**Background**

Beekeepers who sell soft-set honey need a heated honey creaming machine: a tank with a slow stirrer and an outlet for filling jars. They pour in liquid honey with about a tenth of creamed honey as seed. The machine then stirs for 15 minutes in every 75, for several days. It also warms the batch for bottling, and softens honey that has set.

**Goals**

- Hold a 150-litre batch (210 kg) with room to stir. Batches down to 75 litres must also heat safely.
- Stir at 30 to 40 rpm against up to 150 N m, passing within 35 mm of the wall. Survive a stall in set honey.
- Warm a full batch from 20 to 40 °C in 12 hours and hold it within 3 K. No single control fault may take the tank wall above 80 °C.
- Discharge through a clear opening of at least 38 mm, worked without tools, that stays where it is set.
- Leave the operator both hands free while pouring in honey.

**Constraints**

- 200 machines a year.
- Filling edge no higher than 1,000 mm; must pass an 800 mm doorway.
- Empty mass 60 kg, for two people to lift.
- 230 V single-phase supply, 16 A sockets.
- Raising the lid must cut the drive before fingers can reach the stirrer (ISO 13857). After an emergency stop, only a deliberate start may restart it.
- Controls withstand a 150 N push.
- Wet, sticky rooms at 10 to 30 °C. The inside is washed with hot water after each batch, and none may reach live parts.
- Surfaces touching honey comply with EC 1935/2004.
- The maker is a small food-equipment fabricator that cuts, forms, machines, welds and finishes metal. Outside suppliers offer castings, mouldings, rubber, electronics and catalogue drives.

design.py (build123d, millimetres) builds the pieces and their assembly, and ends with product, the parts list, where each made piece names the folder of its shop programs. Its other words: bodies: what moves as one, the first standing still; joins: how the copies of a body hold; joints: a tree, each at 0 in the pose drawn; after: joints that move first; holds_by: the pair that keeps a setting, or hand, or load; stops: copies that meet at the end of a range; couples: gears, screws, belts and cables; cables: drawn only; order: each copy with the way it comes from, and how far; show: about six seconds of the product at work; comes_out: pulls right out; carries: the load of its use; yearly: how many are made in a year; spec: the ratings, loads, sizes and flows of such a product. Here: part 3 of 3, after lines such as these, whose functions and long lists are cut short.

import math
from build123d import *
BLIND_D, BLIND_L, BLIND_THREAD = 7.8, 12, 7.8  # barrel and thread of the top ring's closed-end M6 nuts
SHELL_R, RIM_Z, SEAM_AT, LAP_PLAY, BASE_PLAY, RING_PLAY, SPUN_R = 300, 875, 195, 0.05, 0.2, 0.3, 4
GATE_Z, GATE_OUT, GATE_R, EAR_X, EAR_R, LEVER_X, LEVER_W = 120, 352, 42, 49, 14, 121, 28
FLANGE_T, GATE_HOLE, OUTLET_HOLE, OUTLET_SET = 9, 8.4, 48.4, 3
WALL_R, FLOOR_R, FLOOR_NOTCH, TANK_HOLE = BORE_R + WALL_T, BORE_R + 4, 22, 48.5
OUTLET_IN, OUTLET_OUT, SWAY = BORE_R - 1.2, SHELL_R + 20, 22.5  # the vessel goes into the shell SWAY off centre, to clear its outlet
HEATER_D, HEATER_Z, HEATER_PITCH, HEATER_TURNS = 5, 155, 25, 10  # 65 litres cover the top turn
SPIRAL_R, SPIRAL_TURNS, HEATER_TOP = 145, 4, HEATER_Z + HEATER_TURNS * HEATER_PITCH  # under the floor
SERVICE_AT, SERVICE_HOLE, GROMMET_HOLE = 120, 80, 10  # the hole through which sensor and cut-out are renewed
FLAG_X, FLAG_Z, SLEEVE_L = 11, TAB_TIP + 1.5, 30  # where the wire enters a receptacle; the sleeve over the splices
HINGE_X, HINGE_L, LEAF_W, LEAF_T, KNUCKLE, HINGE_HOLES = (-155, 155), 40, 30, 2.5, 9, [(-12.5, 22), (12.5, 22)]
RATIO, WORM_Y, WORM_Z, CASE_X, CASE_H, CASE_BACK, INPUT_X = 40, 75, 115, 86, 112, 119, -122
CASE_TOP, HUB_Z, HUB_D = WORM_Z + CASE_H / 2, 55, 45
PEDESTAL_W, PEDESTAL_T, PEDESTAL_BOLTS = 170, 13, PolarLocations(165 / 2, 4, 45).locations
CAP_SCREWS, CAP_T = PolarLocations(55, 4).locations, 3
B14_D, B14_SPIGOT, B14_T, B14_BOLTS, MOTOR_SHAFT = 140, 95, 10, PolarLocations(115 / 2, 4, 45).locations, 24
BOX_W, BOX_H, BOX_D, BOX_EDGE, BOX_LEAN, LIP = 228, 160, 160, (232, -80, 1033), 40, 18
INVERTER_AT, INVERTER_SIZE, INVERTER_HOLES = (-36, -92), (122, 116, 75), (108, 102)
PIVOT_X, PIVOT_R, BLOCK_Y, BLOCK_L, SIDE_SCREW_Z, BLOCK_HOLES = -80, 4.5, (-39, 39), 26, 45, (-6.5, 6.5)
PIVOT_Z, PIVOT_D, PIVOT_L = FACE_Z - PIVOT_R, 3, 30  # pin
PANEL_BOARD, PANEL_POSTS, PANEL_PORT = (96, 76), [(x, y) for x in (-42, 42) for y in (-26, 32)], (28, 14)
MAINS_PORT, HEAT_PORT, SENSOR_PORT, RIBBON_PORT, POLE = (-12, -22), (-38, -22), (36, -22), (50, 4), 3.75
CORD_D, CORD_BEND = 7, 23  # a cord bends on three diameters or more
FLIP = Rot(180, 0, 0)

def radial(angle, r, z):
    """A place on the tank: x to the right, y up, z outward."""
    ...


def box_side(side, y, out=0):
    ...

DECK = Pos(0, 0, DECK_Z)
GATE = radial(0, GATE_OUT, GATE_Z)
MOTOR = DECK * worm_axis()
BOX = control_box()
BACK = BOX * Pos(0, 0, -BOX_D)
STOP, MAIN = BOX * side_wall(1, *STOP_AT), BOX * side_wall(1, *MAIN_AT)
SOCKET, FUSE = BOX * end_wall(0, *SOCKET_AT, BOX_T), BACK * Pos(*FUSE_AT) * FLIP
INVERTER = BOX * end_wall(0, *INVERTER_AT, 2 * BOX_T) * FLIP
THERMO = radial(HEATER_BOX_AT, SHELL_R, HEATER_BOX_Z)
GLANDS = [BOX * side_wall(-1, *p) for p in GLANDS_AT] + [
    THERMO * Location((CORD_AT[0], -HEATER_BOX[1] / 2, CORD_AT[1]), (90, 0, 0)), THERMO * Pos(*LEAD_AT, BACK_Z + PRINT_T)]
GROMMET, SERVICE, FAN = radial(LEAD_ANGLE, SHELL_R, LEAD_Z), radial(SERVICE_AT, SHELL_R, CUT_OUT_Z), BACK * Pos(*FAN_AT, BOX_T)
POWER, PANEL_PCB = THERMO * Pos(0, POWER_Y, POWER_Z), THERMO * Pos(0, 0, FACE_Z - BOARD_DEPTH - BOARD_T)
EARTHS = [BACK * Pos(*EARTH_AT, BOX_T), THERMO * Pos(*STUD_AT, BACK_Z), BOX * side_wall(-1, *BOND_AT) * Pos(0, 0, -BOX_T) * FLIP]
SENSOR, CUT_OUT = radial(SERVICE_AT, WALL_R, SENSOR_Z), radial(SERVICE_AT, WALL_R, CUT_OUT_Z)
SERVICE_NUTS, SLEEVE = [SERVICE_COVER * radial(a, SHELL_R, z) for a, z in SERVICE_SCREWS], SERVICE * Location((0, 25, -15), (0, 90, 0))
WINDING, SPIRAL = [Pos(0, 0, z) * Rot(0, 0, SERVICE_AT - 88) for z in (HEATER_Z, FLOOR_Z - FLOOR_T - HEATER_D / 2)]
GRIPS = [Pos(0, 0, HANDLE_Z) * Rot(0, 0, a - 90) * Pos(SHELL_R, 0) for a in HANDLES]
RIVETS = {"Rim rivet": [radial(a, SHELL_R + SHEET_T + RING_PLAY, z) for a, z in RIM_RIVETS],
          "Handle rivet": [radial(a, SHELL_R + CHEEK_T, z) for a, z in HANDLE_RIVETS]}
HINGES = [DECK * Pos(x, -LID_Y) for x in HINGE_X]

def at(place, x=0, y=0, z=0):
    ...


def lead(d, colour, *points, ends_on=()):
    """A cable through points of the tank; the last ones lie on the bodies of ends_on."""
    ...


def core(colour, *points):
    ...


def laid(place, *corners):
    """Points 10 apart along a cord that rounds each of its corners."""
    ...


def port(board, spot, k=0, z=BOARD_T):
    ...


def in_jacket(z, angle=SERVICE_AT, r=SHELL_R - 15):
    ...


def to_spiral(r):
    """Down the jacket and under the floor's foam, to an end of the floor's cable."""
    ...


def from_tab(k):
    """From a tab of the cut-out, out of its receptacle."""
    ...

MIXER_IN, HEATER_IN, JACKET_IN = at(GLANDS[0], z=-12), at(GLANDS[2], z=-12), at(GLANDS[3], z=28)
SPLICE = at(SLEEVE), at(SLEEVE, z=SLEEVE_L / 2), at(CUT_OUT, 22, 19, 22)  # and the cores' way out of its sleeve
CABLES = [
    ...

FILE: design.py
    core("brown", HEATER_IN, at(THERMO, -2, -24, 34), port(POWER, MAINS_PORT, POLE)),
    core("blue", HEATER_IN, at(THERMO, -8, -24, 32), port(POWER, MAINS_PORT, -POLE)),
    core("green", HEATER_IN, at(THERMO, 28, -34, 26), at(EARTHS[1], 12, 0, 4)),
    core("brown", port(POWER, HEAT_PORT, -POLE), at(THERMO, -34, -24, 44), JACKET_IN),
    core("blue", port(POWER, HEAT_PORT, POLE), at(THERMO, -30, -20, 42), JACKET_IN),
    lead(3, "grey", port(POWER, SENSOR_PORT), at(THERMO, 14, -16, 42), JACKET_IN),
    lead(CORD_D, "red", JACKET_IN, at(GLANDS[3], z=20), *laid(GROMMET, (0, 0, 5), (0, 0, -1 - CORD_BEND), (50, -25, -1 - CORD_BEND)),
         *[in_jacket(z, a) for z, a in ((548, 50), (495, 70), (452, 90), (422, 110))], at(SLEEVE, z=-SLEEVE_L / 2 - 5), SPLICE[0]),
    core("brown", *SPLICE, at(CUT_OUT, 20, 9, FLAG_Z), *from_tab(0)[::-1]),
    core("brown", *from_tab(1), at(CUT_OUT, 17, -1, 17), at(CUT_OUT, 11, 7, 12), at(WINDING, WALL_R + HEATER_D / 2, 0, HEATER_TOP - HEATER_Z)),
    core("brown", *from_tab(1), at(CUT_OUT, 17, -11, 21), at(CUT_OUT, 12, -45, 20), *to_spiral(SPIRAL_R + SPIRAL_TURNS * HEATER_PITCH)),
    core("blue", *SPLICE, at(CUT_OUT, 25, -10, 19), in_jacket(HEATER_Z + 20, SERVICE_AT + 2), at(WINDING, WALL_R + HEATER_D / 2)),

    core("blue", *SPLICE, at(CUT_OUT, 22, -10, 19), at(CUT_OUT, 16, -45, 20), *to_spiral(SPIRAL_R)),
    lead(3, "grey", *SPLICE, at(CUT_OUT, 28, -5, 22), at(SENSOR, 12, 0, 17), at(SENSOR, -3, 0, 6)),
    lead(3, "grey", port(POWER, RIBBON_PORT), at(THERMO, 40, 40, 44), at(THERMO, -48, 38, 46), at(THERMO, -50, -16, 50), at(THERMO, 10, 0, 46),
         port(PANEL_PCB, PANEL_PORT, z=0), ends_on=["heater lid"] * 3),
]


# ---------------------------------------------------------------- Product

def copies(name, last=1, first=1):
    return [f"{name}-{k}" for k in range(first, last + 1)]


def one(*names):
    return [name + "-1" for name in names]


def way(place, x=0, y=0, z=1):
    return at(place, x, y, z) - place.position


def put(names, place=Location(), travel=30, z=1):
    """A step that brings copies in along the z of a place."""
    return {"put": [names] if isinstance(names, str) else names, "from": way(place, z=z), "travel": travel}


def fed(name, *moves):
    """A step that brings a copy in round a corner."""
    return {"put": [name], "path": list(moves)}


def riveted(name):
    return [put(f"{name}-{k}", p, 15) for k, p in enumerate(RIVETS[name], 1)]


def joined(names, others, how):
    return [[a, b, how] for a in names for b in others]


def made(name, material="stainless steel 304", finish="stainless steel"):
    return {name: {"folder": name.lower().replace(" ", "_"), "material": material, "finish": finish}}

def unit(bought, material, finish, grams, *threads):
    return {"bought": bought, "material": material, "finish": finish, "grams": grams, "threads": list(threads)}


def thread(male, d, pitch, place, length):
    return {"male": male, "d": d, "pitch": pitch, "from": at(place), "to": at(place, z=-length)}


STEEL = ["Shell", "Base", "Top ring", "Inner wall", "Floor", "Floor spacer", "Foot pin", "Left cheek", "Right cheek", "Handle grip", "Handle backing",
         "Outlet pipe", "Gate neck", "Gate flange", "Gate bracket", "Gate plate", "Stirrer shaft", "Journal", "Foot socket", "Blade", "Bottom blade", "End post", "End washer", "Bridge", "Striker",
         "Box stand", "Box tray", "Box cover", "Heater saddle", "Service cover"]
FASTENERS = {  # gate, end, motor, rim and cap bolts and hinge, tongue, magnet and gate switch screws go in with food-grade thread locker
    "Back nut": "CLINCH M5", "Cover nut": "CLINCH M4", "Saddle nut": "CLINCH M4", "Standoff": "STANDOFF M3x12",
    "Gate bolt": "ISO4017 M8x30", "Pivot nut": "ISO7040 M8", "Wing nut": "DIN315 M8", "End bolt": "ISO4017 M10x25", "Pivot spring washer": "DIN137 M8",
    "Rim bolt": "ISO4017 M6x12", "Cap screw": "ISO7380 M6x12", "Pedestal bolt": "ISO4017 M10x30", "Pedestal nut": "ISO7040 M10",
    "Motor bolt": "ISO4017 M8x20", "Hinge screw": "ISO7380 M4x8", "Lid screw": "ISO7380 M4x16", "Lid nut": "ISO10511 M4", "Switch screw": "ISO7380 M4x20",
    "Lid washer": "ISO7089 M4", "Stand screw": "ISO7380 M6x20", "Stand nut": "ISO7040 M6", "Back screw": "ISO7380 M5x10",
    "Cover screw": "ISO7380 M4x8", "Inverter screw": "ISO7380 M4x8", "Tongue screw": "ISO7380 M4x6", "Display screw": "ISO7045 M2x10", "Display nut": "ISO4032 M2",
    "Earth nut": "ISO4032 M4", "Timer board screw": "ISO7045 M3x6", "Saddle screw": "ISO7380 M4x8", "Service screw": "ISO7380 M4x10",
    "Magnet screw": "ISO7380 M4x16", "Gate switch screw": "ISO7380 M4x16",
    "Side screw": "TAPPING 2.9x9.5", "Power board screw": "TAPPING 2.9x9.5", "Thermostat board screw": "TAPPING 2.9x9.5"}
GEARBOX = "worm gearbox size 75, 40:1, 220 N m, IEC 90 B14 input, 28 mm hollow shaft, output flange with 130 H8 register, food-grade oil"
SS, SPRING_SS, O = "stainless steel 304", "stainless spring steel 301", Location()
INDUCTION = "three-phase motor 230 V 1100 W, 1420 rpm, frame 90, B14 flange, with foot bosses"
FRICTION_HINGE, COOLING = "stainless torque strap hinge 40 x 96, 0.8 N m, for M4", "ball-bearing box fan 24 V 2 W, 60 x 60 x 25, 38 m3/h"
E_STOP, ISOLATOR = "emergency stop button 22 mm, twist release, 2 NC", "main switch 230 V 25 A, 2-pole, lockable, 22 mm mounting, plate 64 x 64"
HARD = "stainless steel 420"  # what is clinched into 304 is a hardened 400-series grade
CEE = "angled mains plug CEE 7/7, 16 A, on a cord 3 x 1.5 mm2"
GATE_GUARD = "coded magnetic safety switch 36 x 26 x 13 with its magnet, ISO 14119 type 4, 2 contacts, closed within 7 mm and open beyond 15, 24 V, IP67, with lead"

pieces = {name: entry for n in STEEL for name, entry in made(n).items()}
for names, material, finish in (
        (["Front lid", "Rear lid"], "acrylic", "clear"), (["Foot bush", "Seal carrier"], "acetal (POM)", "white plastic"),
        (["Insulation wrap", "Insulation disc", "Lid gasket", "Service gasket"], "foam", "grey foam"),
        (["Timer fascia", "Heater fascia"], "PC", "#38383e plastic"), (["Timer film", "Heater film"], "PET", "clear"),
        (["Heater box", "Heater lid"], "ABS V0", "#d8d4d0 plastic"), (["Hinge block"], "ABS V0", "black plastic"),
        (["Timer board", "Thermostat board", "Power board"], "FR4", "green")):
    for n in names:
        pieces |= made(n, material, finish)
pieces["Shell"]["set"] = True  # rolled round the base
pieces["Gate flange"]["threads"] = [thread(False, 8, 1.25, Pos(x, 0), FLANGE_T) for x in (-EAR_X, EAR_X)]
pieces |= {name: {"bought": size, "material": HARD if size.startswith(("CLINCH", "STANDOFF")) else SS, "finish": "stainless steel"} for name, size in FASTENERS.items()}
pieces |= {
    **{name: unit(f"stainless blind rivet 4 x {length}, dome", SS, "stainless steel", 1) | {"set": True} for name, length in zip(RIVETS, (8, 10))},
    "Earth stud": unit("self-clinching stud M4 x 12, raised head", HARD, "stainless steel", 1.4, thread(True, 4, 0.7, Pos(0, 0, 12), 11)),
    "Ring nut": unit("closed-end self-clinching nut M6, for stainless sheet from 1 mm", HARD, "stainless steel", 3.9,
                     thread(False, 6, 1, Pos(0, 0, -0.9) * FLIP, BLIND_THREAD)),
    "Hinge pin": unit("grooved pin 3 x 30, half-length taper grooves, ISO 8745, A1", "stainless steel 303", "stainless steel", 1.7),
    "O-ring": {"bought": "ORING 55x3.5", "material": "silicone", "finish": "white rubber"},
    "Carrier O-ring": {"bought": "ORING 127x2", "material": "rubber FKM", "finish": "black rubber"},
    "Stud O-ring": {"bought": "ORING 18x2", "material": "silicone", "finish": "white rubber"},
    "Pivot washer": {"bought": "NYLON M8"},
    "Sealing washer": {"bought": "NYLON M4"},
    "Rim washer": unit("large washer ISO7093 M6, 18 x 1.6, stainless", SS, "stainless steel", 2.8),
    "End lock washer": unit("ribbed lock washer M10, DIN 9250 S, 10.5 x 16 x 1, stainless", SPRING_SS, "stainless steel", 0.9),
    **{f"{name} lock washer": unit("ribbed lock washer M4, DIN 9250 S, 4.3 x 7 x 0.5, stainless", SPRING_SS, "stainless steel", 0.09) for name in ("Cover", "Inverter")},
    "Display spacer": unit("round spacer M2 x 2.5, bore 2.2, outside 4, nylon", "PA6", "white plastic", 0.03),
    "Grommet": unit("rubber grommet for a 10 mm hole, 10 x 7, 1 mm panel", "rubber", "black rubber", 0.65) | {"flexible": True},
    "Service nut": unit("closed-end knurled blind rivet nut M4, flat head, sheet 0.5-2, stainless", SS, "stainless steel", 2,
                        thread(False, 4, 0.7, Pos(0, 0, -2), 7.5)) | {"set": True},
    "Receptacle": unit("fully insulated flag receptacle 6.3 x 0.8, crimped, nylon housing, 300 V, 105 C", "PA6", "blue plastic", 1.2),
    "Splice sleeve": unit("adhesive-lined heat-shrink sleeve 12/4 x 30, 600 V, 125 C", "HDPE", "black plastic", 1.2),
    "Key": unit("parallel key DIN6885 A 8 x 7 x 80", "steel C45", "bright steel", 34),
    "Shaft seal": unit("rotary shaft seal 35 x 52 x 7, food-grade FKM", "rubber FKM", "black rubber", 18),
    "Gearbox case": unit(GEARBOX, "aluminium", "aluminium", 6200, *[thread(False, 6, 1, Pos(0, 0, CASE_TOP) * p, 14) for p in CAP_SCREWS]),
    "Gearbox wheel": unit(GEARBOX, "phosphor bronze", "bronze", 2400),
    "Gearbox worm": unit(GEARBOX, "steel C45", "steel", 900),
    "Gearbox cap": unit("output cover for a size 75 worm gearbox", "PA6", "black plastic", 55),
    "Motor housing": unit(INDUCTION, "aluminium", "aluminium", 10000, *[thread(False, 8, 1.25, p, 14) for p in B14_BOLTS]),
    "Motor cowl": unit(INDUCTION, "PP", "#cfcfcf plastic", 200),
    "Motor shaft": unit(INDUCTION, "steel C45", "steel", 1300),
    "Hinge fixed leaf": unit(FRICTION_HINGE, SS, "stainless steel", 32),
    "Hinge lid leaf": unit(FRICTION_HINGE, SS, "stainless steel", 46),
    "Lid switch": unit("tongue-operated safety interlock switch, ISO 14119 type 2, 2 NC with direct opening, 24 V 1 A, IP67, with lead", "PA6", "grey plastic", 60),
    "Lid switch tongue": unit("angled coded tongue for the interlock, for a radius of 50 mm and more", SS, "stainless steel", 10),
    "Heating cable": unit("silicone heating cable 230 V 340 W, 16.5 m", "silicone", "red rubber", 400),
    "Floor heating cable": unit("silicone heating cable 230 V 100 W, 4.9 m", "silicone", "red rubber", 120),
    "Sensor": unit("digital surface temperature sensor 5 V, with lead", "aluminium", "aluminium", 5),
    "Thermal cut-out": unit("bimetal thermal cut-out 70 C, opens when hot, 250 V 10 A", "phenolic", "black plastic", 5),
    "Inverter": unit("frequency inverter 230 V 1.1 kW, RS485, 5 V keypad supply, 24 V output, two safe enable inputs, a latching trip input, "
                     "torque limit set to 200 N m at the stirrer",
                     "aluminium", "dark grey plastic", 900, *[thread(False, 4, 0.7, p * FLIP, 8) for p in GridLocations(*INVERTER_HOLES, 2, 2)]),
    "Fan frame": unit(COOLING, "PBT-GF30", "black plastic", 38),
    "Fan rotor": unit(COOLING, "PBT-GF30", "dark grey plastic", 26),
    "Fan screw": unit("self-tapping fan screw 5 x 10", SS, "stainless steel", 1.6, thread(True, 5, -2, O, 10)),
    "Fuse holder": unit("panel fuse holder with fuse 250 V T 16 A", "PA6", "black plastic", 12, thread(True, 16, 1.5, O, 10)),
    "Loop connector": unit("circular connector 16 mm, 4 pins, socket with plug", "zinc", "nickel", 25, thread(True, 16, 1.5, O, 9)),
    "Heater connector": unit("circular mains connector 16 mm, 3 pins, 250 V 10 A, IP67, touch-safe socket, with plug on a cord 3 x 1.5 mm2",
                             "zinc", "nickel", 25, thread(True, 16, 1.5, O, 9)),
    "Gate switch": unit(GATE_GUARD, "PA6", "grey plastic", 30),
    "Gate magnet": unit(GATE_GUARD, "PA6", "grey plastic", 25),
    "Gland": {"bought": "GLAND M16", "finish": "light grey plastic"},
    "Panel nut": unit("locknut M16 x 1.5", "PA6", "light grey plastic", 1.3, thread(False, 16, 1.5, FLIP, 5)),
    "Earth terminal": unit("crimp ring terminal M4", "copper", "tin", 0.6),
    "Stop label": unit("emergency stop legend plate 45 mm", "PVC", "yellow plastic", 2),
    "Stop collar": unit(E_STOP, "PA6", "black plastic", 14, thread(True, 22, 1.5, O, 13)),
    "Stop button": unit(E_STOP, "PA6", "#e03424 plastic", 9),
    "Stop contacts": unit(E_STOP, "PA6", "grey plastic", 21, thread(False, 22, 1.5, O, 13)),
    "Main switch plate": unit(ISOLATOR, "PA6", "#f8d800 plastic", 45, thread(True, 22, 1.5, O, 12)),
    "Main switch knob": unit(ISOLATOR, "PA6", "#e03424 plastic", 20),
    "Main switch contacts": unit(ISOLATOR, "PA6", "black plastic", 90, thread(False, 22, 1.5, O, 13)),
    "Timer display": unit("backlit LCD module 1602, 16 x 2, 80 x 36, 5 V", "glass", "#1c2018 plastic", 30),
    "Plug": unit(CEE, "PVC", "black plastic", 45),
    "Plug pins": unit(CEE, "brass", "nickel", 7),
}

BLADES = ["Bottom blade-1", "Blade-1", "Bottom blade-2"] + copies("Blade", 14, 2)  # in the order of STRIPS
STIRRER = one("Stirrer shaft", "Journal", "Foot socket", "Foot bush", "Key", "End washer", "End lock washer", "End bolt", "Gearbox wheel") + BLADES + copies("End post", 8)
ON_LID = one("Lid switch tongue") + copies("Tongue screw", 2) + copies("Lid screw", 8) + copies("Lid washer", 8) + copies("Lid nut", 8)
LID_OPEN, LATCH_OUT, BELOW = 96.3, 2800, FLIP

VESSEL = [  # welded from both sides, polished and leak-tested before the cables go on
    {"put": ["Floor-1"]}, put("Foot pin-1"), put(copies("Floor spacer", 4), BELOW), put("Inner wall-1"), put("Outlet pipe-1", GATE),
    *[{"put": [name], "in_place": "wound"} for name in one("Heating cable", "Floor heating cable")], put(one("Sensor", "Thermal cut-out"), SENSOR),
    *[put(f"Insulation wrap-{k}", radial(SERVICE_AT + a, 0, 0), WALL_R) for k, a in ((1, 90), (2, 270))], put("Insulation disc-1", BELOW, 100)]
JACKET = [
    {"put": ["Base-1"]}, put("Shell-1"),
    {"group": "saddle", "steps": [{"put": ["Heater saddle-1"]}, put(copies("Saddle nut", 4) + ["Earth stud-2"], THERMO, z=-1)]}, put("@saddle", THERMO),
    *[step for k, p in enumerate(GRIPS, 1) for step in (
        {"group": f"handle {k}", "steps": [{"put": [f"Handle grip-{k}"]}, put(f"Left cheek-{k}", p * Rot(90, 0, 0)), put(f"Right cheek-{k}", p * Rot(-90, 0, 0))]},
        put(f"Handle backing-{k}", p * Rot(0, -90, 0)), put(f"@handle {k}", p * Rot(0, 90, 0)))],
    *riveted("Handle rivet"), put("Grommet-1", GROMMET, 10)]
STIRRER_STEPS = [
    {"put": ["Stirrer shaft-1"]}, put("Journal-1"), put("Foot socket-1", BELOW),
    *[put(names, Rot(0, side, 0)) for k, side in enumerate((90, -90)) for names in (
        [b for i, b in enumerate(BLADES) if i // 2 % 2 == k], copies("End post", 8)[k::2])],
    put("Foot bush-1", BELOW)]  # the weldment is straightened to 0.5 at the foot before the bush goes in
TRAY = [
    {"put": ["Box tray-1"]}, put(copies("Back nut", 4), BACK, 10), put("Earth stud-1", BACK, z=-1),
    put(copies("Cover nut", 4), INVERTER, 10), put(copies("Cover nut", 8, 5), INVERTER, 10, -1),
    put("Earth nut-1", BACK), put("Earth terminal-1", BACK), put("Earth nut-2", BACK),
    put("Fuse holder-1", FUSE, 40), put("Panel nut-5", BACK, 40), put("Loop connector-1", SOCKET), put("Panel nut-6", INVERTER, 15),
    put("Heater connector-1", SOCKET), put("Panel nut-7", INVERTER, 15),
    put("Inverter-1", BOX, 160), put(copies("Inverter lock washer", 4), SOCKET), put(copies("Inverter screw", 4), SOCKET),
    fed("Fan frame-1", way(BOX, z=30), (70, 0, 0)) | {"put": one("Fan frame", "Fan rotor")}, put(copies("Fan screw", 4), BACK, z=-1),
    put("Loop connector-2", SOCKET), put("Panel nut-8", INVERTER, 15)]

COVER = [
    {"put": ["Box cover-1"]}, put(copies("Standoff", 4), BOX), put("Earth stud-3", EARTHS[2], z=-1), put("Timer fascia-1", BOX), put("Timer film-1", BOX),
    *[fed(name, (15, 0, 0), way(BOX, z=-BOX_D)) for name in ("Earth nut-5", "Earth terminal-3", "Earth nut-6")],
    {"group": "timer", "steps": [{"put": ["Timer board-1"]}, put(copies("Display spacer", 4), BOX), put("Timer display-1", BOX),
                                 put(copies("Display screw", 4), BOX), put(copies("Display nut", 4), BOX, z=-1)]}, put("@timer", BOX, 160, -1),
    put(copies("Timer board screw", 4), BOX, z=-1), put(copies("Gland", 2), GLANDS[0]),
    *[fed(name, (10, 0, 0), way(BOX, z=-BOX_D)) for name in copies("Panel nut", 2)],
    put("Stop label-1", STOP), put(one("Stop collar", "Stop button"), STOP), fed("Stop contacts-1", (-15, 0, 0), way(BOX, z=-BOX_D)),
    put(one("Main switch plate", "Main switch knob"), MAIN), fed("Main switch contacts-1", (-25, 0, 0), way(BOX, z=-BOX_D))]
LID = [
    {"put": ["Front lid-1"]}, put(copies("Hinge fixed leaf", 2) + copies("Hinge lid leaf", 2) + ["Striker-1"]),
    put(copies("Lid screw", 8)), put(copies("Lid washer", 8), BELOW), put(copies("Lid nut", 8), BELOW), put("Lid switch tongue-1"), put(copies("Tongue screw", 2))]
DRIVE = [
    {"put": ["Bridge-1"]}, {"group": "seal", "steps": [{"put": ["Seal carrier-1"]}, put("Shaft seal-1"), put("Carrier O-ring-1", BELOW)]}, put("@seal"),
    {"group": "stirrer", "steps": STIRRER_STEPS}, put("@stirrer", BELOW, 220), put("Key-1", Rot(0, 90, 0)),
    put(one("Gearbox case", "Gearbox wheel", "Gearbox worm"), travel=180),
    *[fed(f"Pedestal bolt-{k}", (0, 0, 31), (0, 2 * p.position.Y, 0)) for k, p in enumerate(PEDESTAL_BOLTS, 1)], put(copies("Pedestal nut", 4), BELOW),
    put(one("Motor housing", "Motor cowl", "Motor shaft"), MOTOR, 60, -1),
    *[fed(f"Motor bolt-{k}", (21, 0, 0), way(MOTOR, *(1.5 * p.position))) for k, p in enumerate(B14_BOLTS, 1)],
    put("Box stand-1"), put(copies("Stand screw", 2)), put(copies("Stand nut", 2), BELOW),
    put("End washer-1"), put("End lock washer-1"), put("End bolt-1"), put("Gearbox cap-1"), put(copies("Cap screw", 4))]
HEATER_STEPS = [
    {"group": "housing", "steps": [{"put": ["Heater box-1"]}, put("Gland-4", THERMO, 50), put(["Panel nut-4", "Stud O-ring-1"], THERMO, z=-1)]},
    *[put(names, THERMO) for names in ("Earth nut-3", "@housing", copies("Sealing washer", 4), copies("Saddle screw", 4), "Earth terminal-2", "Earth nut-4")],
    put("Gland-3", GLANDS[2]), put("Panel nut-3", GLANDS[2], 10, -1), put("Power board-1", THERMO, 50), put(copies("Power board screw", 4), THERMO),
    {"group": "door", "steps": [{"put": ["Heater lid-1"]}, put("Heater fascia-1", THERMO), put("Heater film-1", THERMO),
                                put(one("Lid gasket", "Thermostat board"), THERMO, z=-1), put(copies("Thermostat board screw", 4), THERMO, z=-1)]}, put("@door", THERMO),
    put(copies("Hinge block", 2), THERMO * box_side(-1, 0)), put("Hinge pin-1", BELOW, 40), put("Hinge pin-2", travel=40),
    put(copies("Side screw", 4), THERMO * box_side(-1, 0)), put("Side screw-5", THERMO * box_side(1, 0))]
SERVICE_STEPS = [  # the heater's lead is connected through the service hole
    *[put(f"Service nut-{k}", p, 15) for k, p in enumerate(SERVICE_NUTS, 1)], put(copies("Receptacle", 2) + ["Splice sleeve-1"], SERVICE),
    {"group": "service", "steps": [{"put": ["Service cover-1"]}, put("Service gasket-1", SERVICE, z=-1)]}, put("@service", SERVICE),
    *[put(f"Service screw-{k}", p, 15) for k, p in enumerate(SERVICE_NUTS, 1)]]

product = {
    "name": "Heated honey creaming machine, 150 litres",
    "yearly": 200,
    "pieces": pieces,
    "bodies": {
        "tank": [], "stirrer": STIRRER, "rotor": one("Motor shaft", "Gearbox worm"), "gate": one("Gate plate", "Gate magnet") + copies("Magnet screw", 2), "wing nut": ["Wing nut-1"],
        "lid": one("Front lid", "Striker") + copies("Hinge lid leaf", 2) + ON_LID,
        "fan": ["Fan rotor-1"], "stop button": ["Stop button-1"], "main knob": ["Main switch knob-1"],
        "heater lid": one("Heater lid", "Heater fascia", "Heater film", "Lid gasket", "Thermostat board") + copies("Thermostat board screw", 4), "latch screw": ["Side screw-5"]},
    "joins": [  # all welds are TIG; the handles' backings are only tacked
        *joined(one("Floor", "Top ring", "Outlet pipe"), ["Inner wall-1"], "weld"),
        *joined(one("Base", "Outlet pipe", "Heater saddle") + copies("Handle backing", 2), ["Shell-1"], "weld"),
        *joined(one("Foot pin", "Outlet pipe") + copies("Floor spacer", 4), ["Floor-1"], "weld"), *joined(one("Gate flange", "Outlet pipe"), ["Gate neck-1"], "weld"),
        ["Gate bracket-1", "Gate flange-1", "weld"],
        *[[f"{side} cheek-{k}", f"Handle grip-{k}", "weld"] for side in ("Left", "Right") for k in (1, 2)],
        *joined(one("Journal", "Foot socket") + BLADES, ["Stirrer shaft-1"], "weld"), *[[b, f"End post-{k // 2 + 1}", "weld"] for k, b in enumerate(BLADES)],
        ["Foot bush-1", "Foot socket-1", "press"], ["Shaft seal-1", "Seal carrier-1", "press"], ["Grommet-1", "Shell-1", "snap"],
        *joined(copies("Service nut", 6), ["Shell-1"], "stake"), ["Service gasket-1", "Service cover-1", "glue"],
        *joined(copies("Receptacle", 2), ["Thermal cut-out-1"], "press"),  # pushed on; the sprung contacts that grip the tabs are not drawn
        ["O-ring-1", "Gate flange-1", "press"],  # it is only stretched round the groove's inner wall, and comes out by hand
        *joined(one("Heating cable", "Sensor", "Thermal cut-out"), ["Inner wall-1"], "glue"),
        ["Floor heating cable-1", "Floor-1", "glue"],  # all four are held down by aluminium tape
        *joined(copies("Insulation wrap", 2), ["Inner wall-1"], "glue"), ["Insulation disc-1", "Floor-1", "glue"],  # self-adhesive EPDM foam for 130 C
        # nuts, standoffs and studs are clinched: the sheet flows into a groove under their teeth
        *joined(copies("Ring nut", 6), ["Top ring-1"], "press"), *joined(copies("Standoff", 4) + ["Earth stud-3"], ["Box cover-1"], "press"),
        *joined(copies("Back nut", 4) + copies("Cover nut", 8) + ["Earth stud-1"], ["Box tray-1"], "press"),
        *joined(copies("Saddle nut", 4) + ["Earth stud-2"], ["Heater saddle-1"], "press"),
        *[[f"Hinge pin-{k}", f"Hinge block-{k}", "press"] for k in (1, 2)],
        ["Timer fascia-1", "Box cover-1", "glue"], *joined(one("Heater fascia", "Lid gasket"), ["Heater lid-1"], "glue"),
        *[[f"{panel} film-1", f"{panel} fascia-1", "glue"] for panel in ("Timer", "Heater")], ["Timer display-1", "Timer board-1", "solder"]],
    "joints": [
        {"name": "motor", "type": "hinge", "on": "tank", "moves": "rotor", "at": at(MOTOR), "axis": [1, 0, 0]},
        {"name": "stir", "type": "hinge", "on": "tank", "moves": "stirrer", "at": at(DECK), "axis": [0, 0, 1]},
        {"name": "clamp", "type": "screw", "on": "tank", "moves": "wing nut", "at": at(GATE, EAR_X), "axis": way(GATE), "pitch": 1.25, "range": [0, 4700], "comes_out": True},
        {"name": "gate", "type": "hinge", "on": "tank", "moves": "gate", "at": at(GATE, -EAR_X), "axis": way(GATE), "range": [0, 220],  # to the floor
         "after": {"clamp": 360}, "holds_by": ["Pivot washer-1", "Gate plate-1"]},
        {"name": "lid", "type": "hinge", "on": "tank", "moves": "lid", "at": at(HINGES[0], z=KNUCKLE / 2), "axis": [-1, 0, 0], "range": [0, LID_OPEN],
         "holds_by": ["Hinge fixed leaf-1", "Hinge lid leaf-1"]},
        {"name": "fan", "type": "hinge", "on": "tank", "moves": "fan", "at": at(FAN), "axis": way(FAN)},
        {"name": "emergency stop", "type": "slide", "on": "tank", "moves": "stop button", "at": at(STOP), "axis": way(STOP, z=-1), "range": [0, 5]},  # a twist frees it
        {"name": "main switch", "type": "hinge", "on": "tank", "moves": "main knob", "at": at(MAIN), "axis": way(MAIN, z=-1), "range": [0, 90]},
        {"name": "latch", "type": "screw", "on": "tank", "moves": "latch screw", "at": at(THERMO * box_side(1, 0)), "axis": way(THERMO * box_side(1, 0)),
         "pitch": 1.305, "range": [0, LATCH_OUT], "comes_out": True},
        {"name": "heater lid", "type": "hinge", "on": "tank", "moves": "heater lid", "at": at(THERMO, PIVOT_X, 0, PIVOT_Z), "axis": [0, 0, -1], "range": [0, 185],
         "after": {"latch": LATCH_OUT}, "holds_by": "hand"}],
    "stops": [{"joint": "gate", "at": 0, "between": ["Gate plate-1", "Gate bolt-2"]}, {"joint": "lid", "at": 0, "between": ["Front lid-1", "Top ring-1"]},
              {"joint": "lid", "at": LID_OPEN, "between": ["Front lid-1", "Gearbox case-1"]},
              {"joint": "heater lid", "at": 0, "between": ["Heater lid-1", "Heater box-1"]}],
    "couples": [{"follows": "stir", "drive": "motor", "ratio": 1 / RATIO, "between": ["Gearbox wheel-1", "Gearbox worm-1"]}],
    "cables": CABLES,
    "order": [
        {"group": "jacket", "steps": JACKET}, {"put": ["@jacket"]},
        {"group": "vessel", "steps": VESSEL}, fed("@vessel", (0, SWAY, 0), (0, 0, RIM_Z)),
        {"group": "ring", "steps": [{"put": ["Top ring-1"]}, put(copies("Ring nut", 6), BELOW)]}, put("@ring"), *riveted("Rim rivet"),
        {"group": "outlet", "steps": [{"put": ["Gate neck-1"]}, put("Gate flange-1", GATE), put("Gate bracket-1", GATE, z=-1), put(copies("Gate bolt", 2), GATE, z=-1)]}, put("@outlet", GATE),
        put("Gate switch-1", GATE), put(copies("Gate switch screw", 2), GATE),
        {"group": "plate", "steps": [{"put": ["Gate plate-1"]}, put("Gate magnet-1", GATE, z=-1), put(copies("Magnet screw", 2), GATE, z=-1)]},
        *[put(name, GATE) for name in ["O-ring-1", "@plate"] + one("Pivot washer", "Pivot spring washer", "Pivot nut", "Wing nut")],
        *HEATER_STEPS, *SERVICE_STEPS,
        {"group": "drive", "steps": DRIVE}, put("@drive", travel=800), put("Rear lid-1", Rot(-90, 0, 0), 250),
        put(copies("Rim washer", 6), travel=5), put(copies("Rim bolt", 6), travel=17),
        put("Lid switch-1"), put(copies("Switch screw", 2)), {"group": "lid", "steps": LID}, put("@lid", travel=250), put(copies("Hinge screw", 4)),
        {"group": "tray", "steps": TRAY}, put("@tray", BOX), put(copies("Back screw", 4), BOX, 10, -1),
        {"group": "cover", "steps": COVER}, put("@cover", BOX, 170),
        *[put(copies(name, last, last - 3), side, 10) for last, side in ((4, SOCKET), (8, INVERTER)) for name in ("Cover lock washer", "Cover screw")],
        put(one("Plug", "Plug pins"))],
    "show": [
        {"move": {"main switch": 90}, "seconds": 0.4}, {"light": True, "seconds": 0.3}, {"move": {"motor": 360 * RATIO, "fan": 7200}, "seconds": 2, "steady": True},
        {"move": {"lid": 90}, "seconds": 0.9}, {"move": {"clamp": 360}, "seconds": 0.4}, {"move": {"gate": 70}, "seconds": 0.8},
        {"move": {"gate": 0, "lid": 0}, "seconds": 0.9}, {"move": {"clamp": 0}, "seconds": 0.4}],
    "carries": [{"on": ["Floor-1"], "newtons": 2060}],

    "spec": {
        "volts": 230, "watts": 1890, "size": [None, None, 1180], "grams": 60000,
        "hot": {"Heating cable-1": 90, "Floor heating cable-1": 90},  # 20 K over the wall at which the cut-out opens
        "loads": [{"joint": "stir", "newton_metres": 200}, {"on": "Handle grip-1", "newtons": 360, "way": [0, 0, 1]},
                  {"on": "Box cover-1", "newtons": 150, "way": way(STOP, z=-1), "at": at(STOP)}],
        "flows": [
            {"of": "honey", "bar": 0.11, "in": at(radial(0, OUTLET_IN + 10, GATE_Z)), "out": at(GATE, z=-5), "open": {"clamp": 360, "gate": 70}, "bore": 38}]},
}
